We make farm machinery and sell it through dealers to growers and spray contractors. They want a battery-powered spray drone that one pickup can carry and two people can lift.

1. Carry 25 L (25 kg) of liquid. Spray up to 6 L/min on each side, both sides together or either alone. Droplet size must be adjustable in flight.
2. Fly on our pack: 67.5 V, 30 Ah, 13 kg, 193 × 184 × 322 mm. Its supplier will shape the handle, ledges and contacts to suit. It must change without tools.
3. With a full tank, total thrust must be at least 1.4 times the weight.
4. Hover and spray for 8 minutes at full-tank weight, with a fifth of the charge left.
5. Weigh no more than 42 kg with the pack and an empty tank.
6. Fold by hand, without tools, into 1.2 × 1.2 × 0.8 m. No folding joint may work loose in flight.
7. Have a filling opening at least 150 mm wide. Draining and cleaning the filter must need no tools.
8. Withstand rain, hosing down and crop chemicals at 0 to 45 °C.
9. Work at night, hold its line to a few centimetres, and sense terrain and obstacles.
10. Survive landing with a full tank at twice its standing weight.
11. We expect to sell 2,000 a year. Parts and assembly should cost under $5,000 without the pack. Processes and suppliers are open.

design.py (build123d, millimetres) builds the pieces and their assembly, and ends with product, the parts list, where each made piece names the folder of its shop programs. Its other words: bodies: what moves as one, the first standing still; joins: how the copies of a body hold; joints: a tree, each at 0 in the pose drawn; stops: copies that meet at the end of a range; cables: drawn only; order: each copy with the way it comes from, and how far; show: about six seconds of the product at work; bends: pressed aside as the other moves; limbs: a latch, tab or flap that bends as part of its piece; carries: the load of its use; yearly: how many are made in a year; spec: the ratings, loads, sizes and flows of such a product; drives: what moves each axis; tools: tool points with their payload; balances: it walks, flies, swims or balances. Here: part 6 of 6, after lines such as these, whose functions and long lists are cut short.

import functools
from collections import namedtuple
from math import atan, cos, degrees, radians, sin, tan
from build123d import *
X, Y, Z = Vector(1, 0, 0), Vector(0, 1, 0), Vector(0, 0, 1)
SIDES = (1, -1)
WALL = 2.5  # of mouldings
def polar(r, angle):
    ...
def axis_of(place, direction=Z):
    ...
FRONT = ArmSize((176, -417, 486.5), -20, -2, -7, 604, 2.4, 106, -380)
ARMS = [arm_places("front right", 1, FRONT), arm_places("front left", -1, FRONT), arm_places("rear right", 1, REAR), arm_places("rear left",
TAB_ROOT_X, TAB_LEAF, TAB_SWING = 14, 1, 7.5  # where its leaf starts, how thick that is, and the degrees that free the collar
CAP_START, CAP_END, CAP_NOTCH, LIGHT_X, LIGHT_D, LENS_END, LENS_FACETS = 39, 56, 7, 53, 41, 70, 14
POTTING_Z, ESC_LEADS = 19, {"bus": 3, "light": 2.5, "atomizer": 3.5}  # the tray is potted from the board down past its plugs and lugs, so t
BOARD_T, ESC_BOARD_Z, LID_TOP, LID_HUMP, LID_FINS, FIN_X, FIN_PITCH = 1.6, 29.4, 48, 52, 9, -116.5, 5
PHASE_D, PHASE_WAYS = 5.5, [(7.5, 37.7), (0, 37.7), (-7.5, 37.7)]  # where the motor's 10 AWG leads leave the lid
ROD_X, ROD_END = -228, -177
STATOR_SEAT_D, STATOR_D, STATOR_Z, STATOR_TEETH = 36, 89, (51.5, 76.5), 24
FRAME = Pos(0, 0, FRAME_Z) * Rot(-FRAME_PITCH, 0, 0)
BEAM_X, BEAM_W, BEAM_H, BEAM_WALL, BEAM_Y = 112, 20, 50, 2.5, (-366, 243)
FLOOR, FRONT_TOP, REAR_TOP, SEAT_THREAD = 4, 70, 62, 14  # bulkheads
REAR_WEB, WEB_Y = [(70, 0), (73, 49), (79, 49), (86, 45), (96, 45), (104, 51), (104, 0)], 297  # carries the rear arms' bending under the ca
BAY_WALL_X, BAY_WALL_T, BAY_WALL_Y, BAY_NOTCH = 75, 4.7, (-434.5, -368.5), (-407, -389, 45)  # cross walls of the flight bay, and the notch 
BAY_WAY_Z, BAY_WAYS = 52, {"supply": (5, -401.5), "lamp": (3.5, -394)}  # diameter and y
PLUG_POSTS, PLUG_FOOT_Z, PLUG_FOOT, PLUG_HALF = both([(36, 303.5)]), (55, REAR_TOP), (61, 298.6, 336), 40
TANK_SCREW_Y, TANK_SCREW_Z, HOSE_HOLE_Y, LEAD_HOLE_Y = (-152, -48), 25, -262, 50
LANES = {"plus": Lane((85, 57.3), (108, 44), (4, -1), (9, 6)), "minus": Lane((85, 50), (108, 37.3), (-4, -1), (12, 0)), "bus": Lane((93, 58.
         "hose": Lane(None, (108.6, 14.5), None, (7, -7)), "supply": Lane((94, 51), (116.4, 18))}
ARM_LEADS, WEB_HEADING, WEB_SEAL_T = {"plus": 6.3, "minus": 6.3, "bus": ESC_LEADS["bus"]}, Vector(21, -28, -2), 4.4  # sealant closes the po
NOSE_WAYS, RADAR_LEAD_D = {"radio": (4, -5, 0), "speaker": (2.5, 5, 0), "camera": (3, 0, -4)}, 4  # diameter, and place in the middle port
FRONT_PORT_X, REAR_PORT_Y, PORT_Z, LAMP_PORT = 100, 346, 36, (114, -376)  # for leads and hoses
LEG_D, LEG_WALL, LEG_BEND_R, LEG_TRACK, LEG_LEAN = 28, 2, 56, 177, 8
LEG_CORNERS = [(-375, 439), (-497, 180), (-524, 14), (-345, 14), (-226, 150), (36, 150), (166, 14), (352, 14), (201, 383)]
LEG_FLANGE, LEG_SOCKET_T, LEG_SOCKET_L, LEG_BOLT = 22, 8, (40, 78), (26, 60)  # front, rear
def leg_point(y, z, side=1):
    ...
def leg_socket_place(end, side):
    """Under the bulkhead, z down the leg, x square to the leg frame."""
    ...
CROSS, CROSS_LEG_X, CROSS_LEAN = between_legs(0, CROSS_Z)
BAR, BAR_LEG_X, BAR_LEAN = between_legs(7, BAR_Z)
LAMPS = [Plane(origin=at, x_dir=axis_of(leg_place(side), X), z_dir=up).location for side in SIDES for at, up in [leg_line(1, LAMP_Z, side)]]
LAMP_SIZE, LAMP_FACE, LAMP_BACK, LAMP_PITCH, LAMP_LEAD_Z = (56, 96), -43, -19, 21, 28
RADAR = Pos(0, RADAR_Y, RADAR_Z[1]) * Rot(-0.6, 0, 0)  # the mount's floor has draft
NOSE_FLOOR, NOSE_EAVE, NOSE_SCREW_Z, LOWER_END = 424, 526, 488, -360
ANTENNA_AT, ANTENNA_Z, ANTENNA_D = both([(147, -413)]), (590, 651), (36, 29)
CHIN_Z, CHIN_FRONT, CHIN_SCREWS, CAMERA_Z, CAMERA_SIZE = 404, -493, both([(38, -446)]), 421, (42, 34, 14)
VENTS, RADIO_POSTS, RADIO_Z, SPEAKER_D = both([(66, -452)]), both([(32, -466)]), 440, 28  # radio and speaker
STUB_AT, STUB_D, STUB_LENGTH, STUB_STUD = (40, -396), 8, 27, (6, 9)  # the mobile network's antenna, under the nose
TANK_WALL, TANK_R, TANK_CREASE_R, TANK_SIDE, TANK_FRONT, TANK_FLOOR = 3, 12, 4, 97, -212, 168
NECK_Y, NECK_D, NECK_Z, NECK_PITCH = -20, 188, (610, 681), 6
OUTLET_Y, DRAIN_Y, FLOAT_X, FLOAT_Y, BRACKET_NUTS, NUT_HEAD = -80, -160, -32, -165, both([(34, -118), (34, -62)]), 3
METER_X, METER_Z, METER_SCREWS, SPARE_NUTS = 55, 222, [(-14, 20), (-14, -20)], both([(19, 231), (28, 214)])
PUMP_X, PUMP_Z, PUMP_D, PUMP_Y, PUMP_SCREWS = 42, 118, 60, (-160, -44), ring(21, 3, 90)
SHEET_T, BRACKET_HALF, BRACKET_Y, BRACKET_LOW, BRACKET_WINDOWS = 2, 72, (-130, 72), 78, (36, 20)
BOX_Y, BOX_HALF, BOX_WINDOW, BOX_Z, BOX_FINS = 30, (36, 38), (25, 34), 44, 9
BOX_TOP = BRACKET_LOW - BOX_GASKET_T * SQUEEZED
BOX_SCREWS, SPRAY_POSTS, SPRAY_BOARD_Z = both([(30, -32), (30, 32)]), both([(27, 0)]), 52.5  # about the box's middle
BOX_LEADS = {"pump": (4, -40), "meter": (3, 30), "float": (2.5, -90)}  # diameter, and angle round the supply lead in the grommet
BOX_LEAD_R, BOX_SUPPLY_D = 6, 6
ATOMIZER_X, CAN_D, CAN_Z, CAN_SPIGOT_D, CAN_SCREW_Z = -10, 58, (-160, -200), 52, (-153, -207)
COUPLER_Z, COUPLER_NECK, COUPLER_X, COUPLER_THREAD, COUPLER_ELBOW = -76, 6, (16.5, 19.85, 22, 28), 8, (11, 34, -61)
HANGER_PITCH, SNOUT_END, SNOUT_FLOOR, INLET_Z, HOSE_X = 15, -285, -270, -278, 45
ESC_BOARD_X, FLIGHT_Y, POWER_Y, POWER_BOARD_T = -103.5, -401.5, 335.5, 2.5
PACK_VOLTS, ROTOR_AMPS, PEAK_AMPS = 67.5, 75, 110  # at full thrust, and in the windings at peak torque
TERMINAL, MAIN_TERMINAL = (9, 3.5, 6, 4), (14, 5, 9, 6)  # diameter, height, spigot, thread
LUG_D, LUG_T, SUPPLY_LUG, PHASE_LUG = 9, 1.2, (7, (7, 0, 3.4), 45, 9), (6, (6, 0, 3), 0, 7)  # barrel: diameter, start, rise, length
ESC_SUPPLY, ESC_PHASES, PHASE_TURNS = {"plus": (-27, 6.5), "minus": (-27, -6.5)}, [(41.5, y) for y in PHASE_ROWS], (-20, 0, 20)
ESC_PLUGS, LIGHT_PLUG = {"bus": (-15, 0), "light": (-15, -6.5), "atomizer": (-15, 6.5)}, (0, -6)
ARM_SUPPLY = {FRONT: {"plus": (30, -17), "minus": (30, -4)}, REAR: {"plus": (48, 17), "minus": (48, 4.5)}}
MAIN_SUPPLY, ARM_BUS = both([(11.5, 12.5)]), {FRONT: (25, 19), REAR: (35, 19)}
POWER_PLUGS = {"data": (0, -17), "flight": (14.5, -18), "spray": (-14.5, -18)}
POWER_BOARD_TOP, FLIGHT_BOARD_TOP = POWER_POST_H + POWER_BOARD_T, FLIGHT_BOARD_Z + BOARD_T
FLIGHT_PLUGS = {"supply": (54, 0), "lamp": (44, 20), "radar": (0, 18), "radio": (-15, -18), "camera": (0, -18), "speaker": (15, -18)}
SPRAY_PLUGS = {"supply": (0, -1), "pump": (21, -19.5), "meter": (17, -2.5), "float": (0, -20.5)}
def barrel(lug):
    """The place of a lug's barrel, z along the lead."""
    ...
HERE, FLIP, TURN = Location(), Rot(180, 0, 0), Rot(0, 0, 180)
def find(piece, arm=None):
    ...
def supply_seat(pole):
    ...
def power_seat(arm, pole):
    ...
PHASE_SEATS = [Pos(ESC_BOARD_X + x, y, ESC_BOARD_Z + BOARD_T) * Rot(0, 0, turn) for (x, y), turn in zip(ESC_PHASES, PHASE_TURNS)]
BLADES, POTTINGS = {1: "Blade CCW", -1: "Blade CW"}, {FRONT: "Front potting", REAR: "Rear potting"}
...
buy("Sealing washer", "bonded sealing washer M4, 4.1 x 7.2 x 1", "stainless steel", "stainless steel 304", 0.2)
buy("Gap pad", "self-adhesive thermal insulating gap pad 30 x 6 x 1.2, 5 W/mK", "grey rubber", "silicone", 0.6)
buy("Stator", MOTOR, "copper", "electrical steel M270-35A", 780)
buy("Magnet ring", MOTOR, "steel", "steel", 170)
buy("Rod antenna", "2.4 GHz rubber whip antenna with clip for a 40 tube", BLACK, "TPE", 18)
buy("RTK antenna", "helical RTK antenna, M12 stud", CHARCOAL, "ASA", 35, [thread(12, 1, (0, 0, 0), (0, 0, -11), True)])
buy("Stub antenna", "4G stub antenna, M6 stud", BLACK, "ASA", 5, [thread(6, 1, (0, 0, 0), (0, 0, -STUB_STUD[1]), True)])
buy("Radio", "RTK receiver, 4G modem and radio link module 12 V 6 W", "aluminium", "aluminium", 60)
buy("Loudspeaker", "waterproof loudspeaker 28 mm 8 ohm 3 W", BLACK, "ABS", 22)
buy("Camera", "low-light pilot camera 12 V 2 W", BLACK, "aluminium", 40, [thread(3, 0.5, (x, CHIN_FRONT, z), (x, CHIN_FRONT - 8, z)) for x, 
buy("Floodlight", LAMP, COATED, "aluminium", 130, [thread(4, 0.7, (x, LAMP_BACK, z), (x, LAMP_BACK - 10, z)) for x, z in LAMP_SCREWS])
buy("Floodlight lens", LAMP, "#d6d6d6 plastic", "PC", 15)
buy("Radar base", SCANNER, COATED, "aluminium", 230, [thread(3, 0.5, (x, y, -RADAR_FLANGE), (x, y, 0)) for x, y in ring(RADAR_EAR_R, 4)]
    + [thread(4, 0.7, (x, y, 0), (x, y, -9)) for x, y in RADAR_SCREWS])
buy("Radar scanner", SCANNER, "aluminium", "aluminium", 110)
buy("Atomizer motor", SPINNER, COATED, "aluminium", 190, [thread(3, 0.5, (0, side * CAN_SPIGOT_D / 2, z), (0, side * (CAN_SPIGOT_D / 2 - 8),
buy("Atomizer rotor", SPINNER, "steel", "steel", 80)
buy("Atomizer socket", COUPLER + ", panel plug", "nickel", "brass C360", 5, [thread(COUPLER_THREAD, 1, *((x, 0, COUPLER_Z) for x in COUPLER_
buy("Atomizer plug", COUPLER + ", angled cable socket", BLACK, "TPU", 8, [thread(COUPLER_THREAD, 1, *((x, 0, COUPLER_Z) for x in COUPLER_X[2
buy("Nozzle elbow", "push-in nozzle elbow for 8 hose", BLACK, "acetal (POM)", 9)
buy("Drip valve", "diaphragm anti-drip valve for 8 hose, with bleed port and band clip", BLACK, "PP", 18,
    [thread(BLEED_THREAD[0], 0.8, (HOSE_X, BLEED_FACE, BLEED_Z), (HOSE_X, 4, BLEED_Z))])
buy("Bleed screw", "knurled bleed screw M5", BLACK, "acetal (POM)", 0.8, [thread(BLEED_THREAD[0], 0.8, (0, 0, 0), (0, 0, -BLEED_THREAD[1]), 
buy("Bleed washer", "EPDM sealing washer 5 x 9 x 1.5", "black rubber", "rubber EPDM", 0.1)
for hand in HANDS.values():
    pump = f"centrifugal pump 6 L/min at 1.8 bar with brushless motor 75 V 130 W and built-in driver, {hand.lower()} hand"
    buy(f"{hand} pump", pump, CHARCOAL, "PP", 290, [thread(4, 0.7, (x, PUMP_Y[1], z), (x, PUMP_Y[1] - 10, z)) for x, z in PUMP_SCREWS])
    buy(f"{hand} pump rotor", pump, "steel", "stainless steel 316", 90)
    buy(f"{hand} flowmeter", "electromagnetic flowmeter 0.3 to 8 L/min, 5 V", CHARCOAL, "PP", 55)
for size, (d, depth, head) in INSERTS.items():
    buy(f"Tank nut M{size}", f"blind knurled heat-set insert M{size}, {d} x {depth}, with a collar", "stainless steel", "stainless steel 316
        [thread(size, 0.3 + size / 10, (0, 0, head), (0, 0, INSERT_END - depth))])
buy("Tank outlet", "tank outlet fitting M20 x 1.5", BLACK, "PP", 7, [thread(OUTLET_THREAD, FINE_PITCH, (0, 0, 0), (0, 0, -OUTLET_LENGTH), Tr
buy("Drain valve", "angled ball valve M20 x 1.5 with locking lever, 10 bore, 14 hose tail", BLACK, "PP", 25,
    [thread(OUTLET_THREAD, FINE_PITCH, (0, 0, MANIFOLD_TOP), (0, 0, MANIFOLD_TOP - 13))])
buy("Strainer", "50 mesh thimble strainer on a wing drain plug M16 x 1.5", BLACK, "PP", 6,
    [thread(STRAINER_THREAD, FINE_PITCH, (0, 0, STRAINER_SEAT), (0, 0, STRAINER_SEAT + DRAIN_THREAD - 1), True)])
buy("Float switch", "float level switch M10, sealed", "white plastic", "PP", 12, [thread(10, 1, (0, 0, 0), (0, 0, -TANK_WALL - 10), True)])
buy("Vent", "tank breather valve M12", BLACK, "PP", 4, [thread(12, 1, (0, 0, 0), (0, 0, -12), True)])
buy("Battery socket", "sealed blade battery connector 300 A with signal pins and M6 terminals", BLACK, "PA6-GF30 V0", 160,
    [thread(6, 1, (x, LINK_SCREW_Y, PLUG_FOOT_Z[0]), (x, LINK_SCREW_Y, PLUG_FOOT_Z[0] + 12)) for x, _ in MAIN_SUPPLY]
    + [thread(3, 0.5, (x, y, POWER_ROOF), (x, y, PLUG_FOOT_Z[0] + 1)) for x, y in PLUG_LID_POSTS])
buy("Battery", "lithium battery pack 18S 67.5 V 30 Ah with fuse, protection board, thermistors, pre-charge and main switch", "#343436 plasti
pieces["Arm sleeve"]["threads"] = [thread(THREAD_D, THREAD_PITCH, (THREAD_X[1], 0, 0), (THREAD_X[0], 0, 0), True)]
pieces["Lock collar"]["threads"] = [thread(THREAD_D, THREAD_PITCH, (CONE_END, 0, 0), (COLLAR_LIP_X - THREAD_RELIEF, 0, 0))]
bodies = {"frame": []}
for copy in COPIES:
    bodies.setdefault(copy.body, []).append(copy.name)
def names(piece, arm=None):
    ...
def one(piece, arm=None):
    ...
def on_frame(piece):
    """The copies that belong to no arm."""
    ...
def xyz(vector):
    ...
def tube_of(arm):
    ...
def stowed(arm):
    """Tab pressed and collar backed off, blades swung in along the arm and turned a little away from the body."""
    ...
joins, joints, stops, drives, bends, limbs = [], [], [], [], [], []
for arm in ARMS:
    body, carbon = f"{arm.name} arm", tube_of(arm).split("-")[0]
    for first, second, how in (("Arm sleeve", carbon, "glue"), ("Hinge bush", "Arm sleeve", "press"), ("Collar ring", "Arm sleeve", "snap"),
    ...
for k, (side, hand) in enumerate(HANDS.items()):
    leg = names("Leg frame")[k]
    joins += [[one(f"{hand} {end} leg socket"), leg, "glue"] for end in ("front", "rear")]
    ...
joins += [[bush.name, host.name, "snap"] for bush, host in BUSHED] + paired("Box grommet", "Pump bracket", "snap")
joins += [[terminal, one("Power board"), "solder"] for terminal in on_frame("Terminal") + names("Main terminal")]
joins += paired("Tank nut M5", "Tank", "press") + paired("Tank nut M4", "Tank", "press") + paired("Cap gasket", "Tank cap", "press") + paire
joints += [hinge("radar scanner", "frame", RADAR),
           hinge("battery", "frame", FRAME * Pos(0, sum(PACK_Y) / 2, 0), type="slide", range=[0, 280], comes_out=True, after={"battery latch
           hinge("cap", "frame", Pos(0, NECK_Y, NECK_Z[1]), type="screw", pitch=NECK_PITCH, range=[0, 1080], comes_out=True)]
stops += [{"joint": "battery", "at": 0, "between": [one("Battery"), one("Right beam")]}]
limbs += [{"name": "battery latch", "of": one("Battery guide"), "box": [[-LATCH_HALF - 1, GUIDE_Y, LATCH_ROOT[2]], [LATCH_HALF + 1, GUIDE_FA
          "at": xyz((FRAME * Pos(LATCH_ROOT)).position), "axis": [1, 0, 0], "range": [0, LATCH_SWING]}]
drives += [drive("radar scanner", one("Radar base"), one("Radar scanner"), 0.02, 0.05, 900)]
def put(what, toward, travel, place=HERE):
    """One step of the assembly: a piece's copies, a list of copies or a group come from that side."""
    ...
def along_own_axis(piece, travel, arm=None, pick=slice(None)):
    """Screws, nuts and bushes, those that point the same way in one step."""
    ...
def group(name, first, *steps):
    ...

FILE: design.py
def arm_steps(arm):
    mine, fit, tip, root = functools.partial(names, arm=arm), functools.partial(along_own_axis, arm=arm), arm.tip, arm.root
    tag = lambda word: f"{arm.name} {word} unit"
    drop = lambda what, travel=60: put(what, Z, travel, tip)
    lift = lambda what, travel=60: put(what, -Z, travel, tip)
    under_rim = lambda what: {"put": what, "path": [xyz(axis_of(tip, move)) for move in ((Z - X) * 5, Z * 40)]}
    bearings = [list(rings) for rings in zip(mine("Motor bearing outer"), mine("Motor bearing inner"))]
    blades, washers = mine(BLADES[arm.spin]), mine("Blade washer")
    steps = [group(tag("bell"), mine("Motor bell"), drop(mine("Motor shaft"), 70), lift(mine("Magnet ring"))),
             group(tag("motor"), mine("Motor base"), drop(bearings[0]), drop(mine("Bearing spacer")), drop(mine("Inner spacer")), drop(bearings[1]), drop(mine("Retaining ring")), drop(mine("Stator")),
                   drop("@" + tag("bell"), 70), lift(mine("Shaft shim"), 30), lift(mine("Shaft circlip"), 30)),
             group(tag("lid"), mine("Controller lid"), lift(mine("Gap pad"), 10)),
             group(tag("board"), mine("Controller board"), fit("Terminal", 10), lift(mine("Supply lug"), 20), fit("Terminal screw", 20, pick=slice(0, 2))),
             group(tag("controller"), mine("Controller tray"), drop("@" + tag("board")), {"put": mine(POTTINGS[arm.size]), "in_place": "poured"}),
             group(tag("hub"), mine("Rotor hub"), lift(mine("Pivot sleeve"), 30)),
             group(tag("light"), mine("End cap"), put(mine("Light board"), X, 20, tip), put(mine("Light lens"), X, 20, tip)),
             *(group(tag(f"blade {k}"), blade, drop([bush], 20)) for k, (blade, bush) in enumerate(zip(blades, mine("Blade bush")), 1))]
    if arm.size is FRONT:
        hangs = [lift(mine("Rod antenna"), 40)]
    else:
        halves = mine("Atomizer stalk")
        steps += [group(tag("snout"), mine("Atomizer snout"), drop(mine("Spindle bearing outer") + mine("Spindle bearing inner"), 90), fit("Keeper screw", 20), put(mine("Nozzle elbow"), X, 30, tip)),
                  group(tag("atomizer"), mine("Atomizer motor") + mine("Atomizer rotor"), lift(mine("Atomizer spindle"), 30), fit("Spindle set screw", 40), lift("@" + tag("snout"), 110),
                        fit("Can screw", 20, pick=slice(2, 4)), lift(mine("Atomizer disc"), 30), fit("Disc screw", 25), drop(mine("Drip valve"), 70),
                        fit("Bleed washer", 10), fit("Bleed screw", 15), put(halves[:1], -Y, 50, tip), put(mine("Atomizer socket"), Y, 30, tip), put(halves[1:], Y, 50, tip),
                        fit("Can screw", 20, pick=slice(0, 2)))]
        hangs = [lift("@" + tag("atomizer"), 30), *fit("Hanger bolt", 50), *fit("Hanger nut", 30), put(mine("Atomizer plug"), X, 12, tip)]
    steps += [group(tag("arm"), mine("Arm sleeve"), fit("Hinge bush", 20), put(mine("Notch guard"), -X, 25, root), fit("Collar ring", 20), put([tube_of(arm)], X, 70, tip), fit("Tube pin", 20),
                    put(mine("Lock tab"), Y, 20, root), fit("Tab screw", 25),
                    put(mine("Lock collar"), X, 640, tip), put(mine("Arm band"), X, 450, tip), fit("Band screw", 30),
                    [put([half.name], -Y, 40, half.place) for half in find("Motor clamp", arm)], fit("Locating screw", 20), fit("Clamp screw", 40),
                    drop(mine("Slot seal"), 20), drop("@" + tag("controller"), 30), drop("@" + tag("motor"), 40), fit("Motor screw", 70), fit("Keel bolt", 80), fit("Keel nut", 40),
                    under_rim(mine("Phase lug")), fit("Terminal screw", 60, pick=slice(2, 5)), under_rim(["@" + tag("lid")]),
                    fit("Tray screw", 30), lift(mine("Controller strap")), fit("Strap screw", 50),
                    {"put": mine("Lead sealant"), "in_place": "poured"}, put("@" + tag("light"), X, 30, tip), fit("Cap screw", 20), hangs),
              *fit("Socket dowel", 20), put(mine("Hinge socket"), X, 30, root), *fit("Socket screw", 90), *fit("Short socket screw", 90),
              put("@" + tag("arm"), X, 70, root), *fit("Hinge pin", 90), put(mine("Pin washer"), -Z, 20, arm.pin), *fit("Pin nut", 20),
              drop("@" + tag("hub"), 20), drop(mine("Blade ring"), 30), drop(washers[:2], 30),
              *(drop("@" + tag(f"blade {k}"), 30) for k in (1, 2)), drop(washers[2:], 20), drop(mine("Hub post"), 20), drop(mine("Hub plate"), 20), *fit("Hub screw", 45),
              *fit("Pivot washer", 10), *fit("Pivot screw", 30)]
    return steps


def leg_steps(k, side):
    hand, pair = HANDS[side], slice(2 * k, 2 * k + 2)
    sockets = [find(f"{hand} {end} leg socket")[0] for end in ("front", "rear")]
    return [group(f"{hand} lamp", [names("Floodlight")[k], names("Floodlight lens")[k]], put([names("Lamp saddle")[k]], Y, 20, LAMPS[k]), along_own_axis("Lamp screw", 35, pick=pair)),
            group(f"{hand} leg", names("Leg frame")[k], [put([socket.name], -Z, 90, socket.place) for socket in sockets], along_own_axis("Leg bolt", 55, pick=pair),
                  along_own_axis("Leg nut", 20, pick=pair), put([names("Leg grommet")[k]], -Y, 20, LAMPS[k]), put(f"@{hand} lamp", -Y, 30, LAMPS[k]), put([names("Lamp strap")[k]], Y, 30, LAMPS[k]),
                  along_own_axis("Saddle screw", 25, pick=pair)),
            put(f"@{hand} leg", -Z, 30, FRAME)]


fit = along_own_axis
order = [{"put": names("Front bulkhead")}, put(names("Right beam") + names("Left beam"), Z, 90, FRAME), put("Rear bulkhead", -Z, 90, FRAME), *(step for piece in FRAME_BUSHES for step in fit(piece, 90)),
         *leg_steps(0, 1), *leg_steps(1, -1), *fit("Beam screw", 90), *fit("Foot screw", 90),
         put("Cross bracket rear", -Z, 40, CROSS), put("Cross bracket front", Z, 40, CROSS), *fit("Cross screw", 40), *fit("Cover screw", 30),
         put(names("Bar clamp A")[:1] + names("Bar clamp B")[1:], Z, 30, BAR), put("Rear bar", -Z, 30, BAR), put(names("Bar clamp B")[:1] + names("Bar clamp A")[1:], -Z, 30, BAR),
         *fit("Tee screw", 35), *fit("Leg pin washer", 20), *fit("Leg pin", 55), *fit("Leg pin nut", 20),
         group("radar", names("Radar mount"), put(names("Radar base") + names("Radar scanner"), -Z, 20, RADAR), fit("Radar screw", 90), put("Radome", -Z, 125, RADAR), fit("Radome screw", 135)),
         put("@radar", -Z, 30, CROSS), *fit("Mount screw", 30),
         *fit("Rivet nut", 20), *(put([clip.name], X, 30, clip.place) for clip in find("Stowing clip")), *fit("Clip screw", 130), put("Bumper", Z, 20, FRAME),
         put("Battery guide", -Z, 60, FRAME), *fit("Edge screw", 20), put("Battery cradle", -Z, 20, FRAME),
         put(names("Guide nut")[:2], -Y, 20, FRAME), put(names("Guide nut")[2:], Y, 20, FRAME), *fit("Sealing washer", 85), *fit("Guide screw", 85),
         *fit("Board damper", 80), put("Mass plate", Z, 80, FRAME), *fit("Board spacer", 80), put("Flight board", Z, 80, FRAME), *fit("Damper screw", 80),
         group("power board", names("Power board"), put(on_frame("Terminal") + names("Main terminal"), Z, 10, FRAME)), put("@power board", Z, 80, FRAME), *fit("Board screw", 80),
         group("spray box", names("Spray box"), put("Spray board", Z, 40), fit("Spray board screw", 40), put("Box gasket", Z, 10)),
         group("bracket", names("Pump bracket"), fit("Box grommet", 20), put("@spray box", -Z, 20), fit("Box screw", 100)),
         *(group(f"{hand} pump unit", names(f"{hand} pump") + names(f"{hand} pump rotor"), put([names("Inlet ring")[side < 0]], -X * side, 10)) for side, hand in HANDS.items()),
         group("float", names("Float switch"), put("Float washer", -Z, 20)),
         group("tank", names("Tank"), fit("Tank nut M5", 30), fit("Tank nut M4", 30), put(names("Tank outlet")[:1], Z, 540),
               {"put": names("Tank outlet")[1:], "path": [[0, 0, 80], [0, 120, 0], [0, 0, 460]]},
               {"put": ["@float"], "path": [[0, 0, 80], [0, 120, 0], [0, 0, 460]]}, fit("Float nut", 20), put("Outlet gasket", -Z, 20), put("Manifold", -Z, 20), put("Drain valve", -Z, 20),
               put("@bracket", -Z, 80), fit("Wide washer", 20, pick=slice(0, 4)), fit("Bracket screw", 100), put("Drain washer", -Z, 20), put("Strainer", -Z, 70),
               [put(f"@{hand} pump unit", X * side, 80) for side, hand in HANDS.items()],
               fit("Wide washer", 20, pick=slice(4, None)), fit("Pump screw", 160), put(names("Right flowmeter") + names("Left flowmeter"), -Y, 20), fit("Meter screw", 45)),
         put("@tank", Z, 620), *fit("Tank screw", 40),
         *(step for arm in ARMS for step in arm_steps(arm)),
         put(on_frame("Supply lug"), Z, 80, FRAME), put(on_frame("Terminal screw"), Z, 80, FRAME), *fit("Guide pin", 30),
         group("socket", names("Battery socket"), put("Main link", -Z, 20, FRAME), fit("Link screw", 30, pick=slice(0, 2))), put("@socket", Z, 80, FRAME), *fit("Plug screw", 55),
         *fit("Link screw", 80, pick=slice(2, 4)), put(names("Right bay grommet") + names("Left bay grommet"), Z, 40, FRAME),
         {"put": names("Right web sealant") + names("Left web sealant"), "in_place": "poured"}, put(names("Socket gasket") + names("Flight gasket"), Z, 70, FRAME),
         put(names("Power lid") + names("Flight lid"), Z, 70, FRAME), *fit("Lid screw", 30), *fit("Breather", 10),
         group("chin", names("Chin"), put("Camera", -Y, 20), fit("Camera screw", 20)),
         group("lower shell", names("Nose lower shell"), put("Radio", Z, 70), fit("Radio screw", 70), put("Loudspeaker", Z, 80), fit("Stub antenna", 20), fit("Stub nut", 70),
               put("@chin", -Z, 40), fit("Chin screw", 40)),
         put("@lower shell", -Y, 130, FRAME), put("Tail pan", -Z, 50, FRAME), *fit("Floor screw", 50),
         group("upper shell", names("Nose upper shell"), fit("RTK antenna", 20), fit("Antenna nut", 120)),
         put("@upper shell", Z, 120), put("Tail cover", Z, 140, FRAME), *fit("Well screw", 90), *fit("Shell screw", 20), put("Nose hatch", -Y, 160), *fit("Hatch screw", 20),
         group("cap", names("Tank cap"), put("Cap gasket", -Z, 35), fit("Vent washer", 20), fit("Vent", 20), fit("Vent nut", 35)), put("@cap", Z, 32) | {"lead": NECK_PITCH, "at": [0, NECK_Y, NECK_Z[1]]}, put("Battery", Z, 340, FRAME)]

def lead(d, colour, *stretches):
    """A cable or hose through stretches of (body, place, points)."""
    points = [(body, (place * Pos(*point)).position) for body, place, *spots in stretches for point in spots]
    heading = lambda k: (points[min(k + 1, len(points) - 1)][1] - points[max(k - 1, 0)][1]).normalized()
    return {"d": d, "finish": f"{colour} rubber", "through": [[body, xyz(at), xyz(heading(k))] for k, (body, at) in enumerate(points)]}


def fixed_run(place, side, *points):
    return ("frame", place, *((side * x, y, z) for x, y, z in points))


def through_hinge(arm, y, z):
    """In at the socket's window and past the pin, on the side that the arm folds to."""
    z *= -arm.spin
    return [("frame", arm.root, (-27, -31, z), (-21, -10, z)), (f"{arm.name} arm", arm.root, (-2, y, z), (30, y - 1, z), (90, y - 4, z))]

def through_beam(side, lane, end):
    """From the power board's box over the web and forward through the side beam."""
    (x, z), (beam_x, beam_z) = LANES[lane].web, LANES[lane].beam
    points = [*(tuple(Vector(x, WEB_Y, z) + WEB_HEADING * share) for share in (-0.3, 0, 0.65)), (beam_x, BEAM_Y[1] + 2, (40 + beam_z) / 2),
              *((beam_x, 200 + (end - 200) * share, beam_z) for share in (0, 0.15, 0.5, 0.9, 1))]
    return fixed_run(FRAME, side, *points)


def rear_port(side, lane):
    across, up = LANES[lane].port
    return fixed_run(FRAME, side, (80, REAR_PORT_Y + across, PORT_Z + up), (87, REAR_PORT_Y + across, PORT_Z + up), (94, REAR_PORT_Y + across, PORT_Z + up), (106, REAR_PORT_Y + across - 4, PORT_Z + up - 3))


def front_port(side, lane):
    x, z = FRONT_PORT_X + LANES[lane].port[0], PORT_Z + LANES[lane].port[1]
    return fixed_run(FRAME, side, (x + 3, -410, z), (x, -435, z), (x + 14, -459, z - 2), (x + 34, -455, z - 4))


def through_bay_wall(lane):
    """Outward through the cross wall's grommet."""
    return [(BAY_WALL_X + x, BAY_WAYS[lane][1], BAY_WAY_Z) for x in (-6, 0, 6)]


def to_box(side, plug, *points):
    """From a plug of the spray board out through the grommet."""
    (u, v), (d, angle) = SPRAY_PLUGS[plug], BOX_LEADS[plug]
    x, y = polar(BOX_LEAD_R, angle)
    rise = [(x, BOX_Y + y, z) for z in (BOX_TOP - 3, BRACKET_LOW + 5)]
    return lead(d, "black", fixed_run(HERE, side, (u, BOX_Y + v, SPRAY_BOARD_Z + BOARD_T), (0.8 * u, BOX_Y + 0.8 * v, BOX_TOP - 13), *rise, (20, BOX_Y + y, 104), *points))


def board_plug(side, middle, spot, *points):
    """From a plug on the flight or power board."""
    return fixed_run(FRAME, side, (spot[0], middle + spot[1], FLIGHT_BOARD_TOP if middle == FLIGHT_Y else POWER_BOARD_TOP), *points)


def to_nose(plug, *points):
    """From a plug of the flight board out through the middle port."""
    d, x, up = NOSE_WAYS[plug]
    port = [(x, y, PORT_Z + up) for y in (-429, -435, -441)]
    return lead(d, "black", board_plug(1, FLIGHT_Y, FLIGHT_PLUGS[plug], (2 * x, FLIGHT_Y - 21, PORT_Z + up), *port), fixed_run(HERE, 1, *points))


def from_lug(body, seat, lug, run):
    """Out of a lug's barrel, and straight on for a stretch."""
    return (body, seat * Pos(0, 0, TERMINAL[1]) * barrel(lug), (0, 0, lug[3]), (0, 0, lug[3] + run))


def to_lug(*where):
    body, place, *points = from_lug(*where)
    return (body, place, *points[::-1])


def over_lid(side):
    """The hose runs back in the side beam, and over the power board's lid to the hinge."""
    x, z = LANES["hose"].beam
    return fixed_run(FRAME, side, *((x, y, z) for y in (HOSE_HOLE_Y + 28, -190, 0, 140, 190)), (110, 228, 22), (113, 250, 42), (112, 272, 66), (104, 300, 73), (99, 330, 70), (103, 353, 52), (109, 348, 32))


def under_controller(plug):
    """Up through the tube's slot to a plug under the controller board."""
    x, y = ESC_PLUGS[plug]
    return [(ESC_BOARD_X + x, y, 18), (ESC_BOARD_X + x, y, ESC_BOARD_Z)]


# Supply. Rail 1, 67.5 V (75.6 full), 130 A in hover with a full tank and 300 A at most: pack with its own main switch, fuse and protection > battery socket > two 42 mm2 copper links > power board.
#   From there a pair of 8 AWG silicone leads to each controller board (32 A in hover, 75 A at full thrust), which drives its rotor through three 10 AWG leads (44 A in hover, 110 A peak);
#   it finds the rotor's angle from the phases' voltages and currents, without encoder or brake, feeds the arm's light through 15 ohm and a 0.25 A fuse,
#   and on the rear arms the atomizer (3.5 A, driver built in) through a 5 A fuse and a soldered lead with a sealed 5 A connector on the atomizer.
#   A lead fused at 5 A goes to the spray board (4 A), which feeds both pumps (drivers built in) and reads the flowmeters and the float, and one to the flight board (1.2 A),
#   which switches the floodlights: each has a 1 A fuse of its own, which opens long before the board's.
#   The fuses at pack voltage break 1500 A. The small leads are threaded with their crimped contacts on, and these are then pushed into their keyed housings.
# Rail 2, 12 V, 1 A from each step-down converter: one on each controller board (gate drivers, light), two on the flight board (radar; radio and camera).
# Rail 3, 5 V, 1 A: converters on the flight board (loudspeaker) and the spray board (flowmeters). Rail 4, 3.3 V, 0.2 A: a regulator on each board, for its processor and sensors.
# A CAN lead joins each controller and the spray board to the power board, and that to the flight board. The pack's switch and the disarm command stop the drives.
cables = [lead(3, "black", board_plug(1, POWER_Y, POWER_PLUGS["data"], (0, 317, 30), (0, 319, PLUG_FOOT_Z[0]))),
          lead(BAY_WAYS["supply"][0], "black", board_plug(1, POWER_Y, POWER_PLUGS["flight"], (16, 319, 32), (34, 323, 45), (64, 320, 50)), through_beam(1, "supply", -360),
               fixed_run(FRAME, 1, (106, -388, 24), (95, -400, 43), *through_bay_wall("supply")[::-1], (55, FLIGHT_Y, 42), (FLIGHT_PLUGS["supply"][0], FLIGHT_Y, FLIGHT_BOARD_TOP))),
          lead(BOX_SUPPLY_D, "black", board_plug(1, POWER_Y, POWER_PLUGS["spray"], (-16, 319, 31), (-34, 323, 45), (-64, 320, 50)), through_beam(-1, "supply", 85),
                fixed_run(FRAME, -1, (BEAM_X + 3, LEAD_HOLE_Y + 7, 10), (BEAM_X + 1, LEAD_HOLE_Y, -6), (104, 48, -60)), fixed_run(HERE, -1, (84, 45, 230), (55, 36, 130), (20, BOX_Y, 104)),
                fixed_run(HERE, 1, (0, BOX_Y, BRACKET_LOW + 4), (0, BOX_Y + SPRAY_PLUGS["supply"][1], SPRAY_BOARD_Z + BOARD_T)))]
for arm in ARMS:
    side, body, tip = arm.side, f"{arm.name} arm", arm.tip
    for lane, d in ARM_LEADS.items():
        if lane == "bus":
            x, y = ARM_BUS[arm.size]
            start = [board_plug(side, POWER_Y, (x, y), (x + 3, POWER_Y + y - 1, 34), (x + 26, 348 - 14 * (arm.size is FRONT), 47))]
            end = [(body, tip, (-220, 0, 10), (-150, 0, 8), (-128, 0, 9), *under_controller(lane))]
        else:
            start, y = [from_lug("frame", FRAME * power_seat(arm, lane), SUPPLY_LUG, 3)], ESC_SUPPLY[lane][1]
            end = [(body, tip, (-230, y, 3), (-168, y, 4)), to_lug(body, tip * supply_seat(lane), SUPPLY_LUG, 5)]
        if arm.size is FRONT:
            climb = [] if lane == "bus" else [fixed_run(FRAME, side, (63, POWER_Y + ARM_SUPPLY[FRONT][lane][1] - 2, LANES[lane].web[1] - 10))]
            route = [*climb, through_beam(side, lane, -360), front_port(side, lane)]
        else:
            route = [rear_port(side, lane)]
        cables.append(lead(d, "red" if lane == "plus" else "black", *start, *route, *through_hinge(arm, *LANES[lane].hinge), *end))
    cables += [lead(PHASE_D, "black", from_lug(body, tip * seat, PHASE_LUG, 2), (body, tip, (-38, y, 40), (-30, y, STATOR_Z[0] - 3))) for seat, (y, _) in zip(PHASE_SEATS, PHASE_WAYS)]
    cables.append(lead(ESC_LEADS["light"], "black", (body, tip, *under_controller("light")[::-1], (-106, -7, 8), (-40, -8, 8), (30, -8, 6), (LIGHT_X, LIGHT_PLUG[1], 0))))
    if arm.size is FRONT:
        cables.append(lead(2.8, "black", fixed_run(HERE, side, (26, -472, RADIO_Z + 8), (60, -480, 466), (110, -474, 478), (134, -456, 479)), *through_hinge(arm, 10, -7),
                           (body, tip, (ROD_X - 60, 0, -6), (ROD_X - 12, 0, -6), (ROD_X, 0, -20))))
        continue
    d, (_, elbow_x, elbow_z) = ESC_LEADS["atomizer"], COUPLER_ELBOW
    cables += [lead(d, "black", (body, tip, *under_controller("atomizer")[::-1], (-95, 7, 6), (-40, 9, -4), (26, 8, -4), (41.5, 4.5, -16), (42, 4.5, -38), (34, 2.5, -47),
                                 (ATOMIZER_X + elbow_x + 1.5, 0.5, elbow_z + 7), (ATOMIZER_X + elbow_x, 0, elbow_z))),
               lead(d, "black", (body, tip * Pos(ATOMIZER_X, 0, 0), (COUPLER_X[0] - 5, 0, COUPLER_Z), (3, 0, COUPLER_Z - 5), (0, 0, -95), (0, 0, -115), (0, 0, CAN_Z[0] + 14)))]
    valve = ATOMIZER_X + HOSE_X
    cables += [lead(8, "white", fixed_run(HERE, side, (PUMP_X + 26, OUTLET_Y - 22, PUMP_Z + 24), (PUMP_X + 27, -160, PUMP_Z + 26), (METER_X + 8, -212, 151), (METER_X, TANK_FRONT - 19, METER_Z - 46),
                                          (METER_X, TANK_FRONT - 19, METER_Z - 36))),
               lead(8, "white", fixed_run(HERE, side, (METER_X, TANK_FRONT - 19, METER_Z + 36), (METER_X + 2, TANK_FRONT - 19, METER_Z + 56), (96, -250, 360)),
                    fixed_run(FRAME, side, (BEAM_X, HOSE_HOLE_Y - 2, -25), (BEAM_X, HOSE_HOLE_Y, 1)), over_lid(side), *through_hinge(arm, *LANES["hose"].hinge),
                    (body, tip, (-200, 0, -8), (-60, 0, -4), (10, -1, 8), (36, -2, 0), (47.5, -2, -20), (47, -1, -48), (valve + 2, 0, -98), (valve, 0, CAN_Z[1] + 82))),
               lead(8, "white", (body, tip, (valve, 0, CAN_Z[1] + 2), (valve, 0, INLET_Z + 42)))]
for k, side in enumerate(SIDES):
    leg, bolt = [leg_point(*corner, side) + X * side * 7 for corner in LEG_CORNERS[:2]], leg_socket_place(0, side)
    cables += [to_box(side, "pump", (55, 5, 106), (75, -40, 110), (75, -100, 111), (76, -122, 113), (PUMP_X + 29, -130, PUMP_Z)),
               to_box(side, "meter", (56, 8, 125), (74, -42, 153), (72, -110, 165), (80, -186, 178), (85, -218, 205), (METER_X + 19, TANK_FRONT - 14, METER_Z)),
               lead(2.8, "black", fixed_run(HERE, side, (26, -460, RADIO_Z + 8), (50, -458, 475), (95, -450, 535), (135, -420, 556), (ANTENNA_AT[0][0], ANTENNA_AT[0][1], ANTENNA_Z[0] - 11))),
               lead(BAY_WAYS["lamp"][0], "black", board_plug(side, FLIGHT_Y, FLIGHT_PLUGS["lamp"], (49, FLIGHT_Y + 17, 42), *through_bay_wall("lamp"), (95, -390, 42), (107, -382, 22), (*LAMP_PORT, 6), (*LAMP_PORT, -FLOOR)),
                    ("frame", bolt, (0, 7, LEG_BOLT[0])), ("frame", HERE, *(tuple(leg[0] + (leg[1] - leg[0]) * share) for share in (0.38, 0.9))),
                    ("frame", LAMPS[k], (0, 0, LAMP_LEAD_Z + 22), (0, -2, LAMP_LEAD_Z + 6), (0, -9, LAMP_LEAD_Z), (0, -LEG_D / 2, LAMP_LEAD_Z), (0, LAMP_BACK, LAMP_LEAD_Z)))]
cables += [to_box(-1, "float", (55, 5, 100), (75, -40, 98), (66, -62, 90), (30, -90, 84), (32, -150, 84), (32, -176, 104), (32, -171, 136), (-FLOAT_X, FLOAT_Y, TANK_FLOOR - 9)),
           lead(RADAR_LEAD_D, "black", board_plug(1, FLIGHT_Y, FLIGHT_PLUGS["radar"], *((0, y, PORT_Z) for y in (-378, -369, -361)), (0, -345, 20)), ("frame", RADAR, (0, 0, 90), (0, 0, 8))),
           to_nose("radio", (-12, -452, 484), (-15, -462, 474), (-15, -464, RADIO_Z + 14)),
           lead(1.8, "black", fixed_run(HERE, 1, (18, -449, RADIO_Z + 4), (26, -432, 441), (38, -406, 441), (*STUB_AT, NOSE_FLOOR + STUB_STUD[1]))),
           to_nose("speaker", (24, -450, 486), (60, -460, 470), (*VENTS[0], NOSE_FLOOR + WALL + 17)),
           to_nose("camera", (0, -445, 474), (0, -443, NOSE_FLOOR + 2), (0, -456, 414), (0, CHIN_FRONT, 414))]

PAYLOAD, FULL_THRUST = 25, 245  # kg in the tank; N on each rotor at 3500 rpm
spinning = {f"{arm.name} rotor": 1440 for arm in ARMS} | {"radar scanner": 720}
spraying = {f"{arm.name} rotor": 3600 for arm in ARMS} | {f"{arm.name} disc": 2880 for arm in ARMS[2:]} | {"right impeller": 1440, "left impeller": 1440, "radar scanner": 1800}
ready_to_fold = {joint: value + 3600 * joint.endswith("rotor") for arm in ARMS for joint, value in stowed(arm).items()}

product = {
    "name": "Folding 25 L spray quadcopter", "yearly": 2000, "pieces": pieces, "bodies": bodies, "joins": joins, "joints": joints, "stops": stops, "drives": drives,
    "tools": [{"on": one("Tank"), "at": [0, -90, 430], "payload_kg": PAYLOAD}], "carries": [{"on": names("Tank"), "newtons": 10 * PAYLOAD}],
    "balances": True, "limbs": limbs, "bends": bends, "cables": cables, "order": order,
    "show": [{"light": True, "seconds": 0.3}, {"move": spinning, "seconds": 1.5}, {"move": spraying, "seconds": 2, "steady": True},
             {"move": {f"{arm.name} tab": TAB_SWING for arm in ARMS}, "seconds": 0.2}, {"move": ready_to_fold, "seconds": 1.2},
             *({"move": {f"{arm.name} fold": arm.size.fold for arm in pair}, "seconds": 1.2} for pair in (ARMS[:2], ARMS[2:]))],
    "spec": {"grams": 36000,  # with the pack and an empty tank; an estimate
             "volts": PACK_VOLTS, "watts": 4 * ROTOR_AMPS * PACK_VOLTS,
             "loads": [{"on": one("Rotor hub", arm), "newtons": FULL_THRUST, "way": xyz(axis_of(arm.tip))} for arm in ARMS[::2]],
             # from each pump's outlet the liquid goes on by hose through flowmeter, drip valve and elbow to the disc
             "flows": [{"of": "water", "bar": 0.05, "in": [0, OUTLET_Y, TANK_FLOOR + 60], "out": [side * (PUMP_X + 26), OUTLET_Y - 20, PUMP_Z + 24], "bore": 5} for side in SIDES]}}
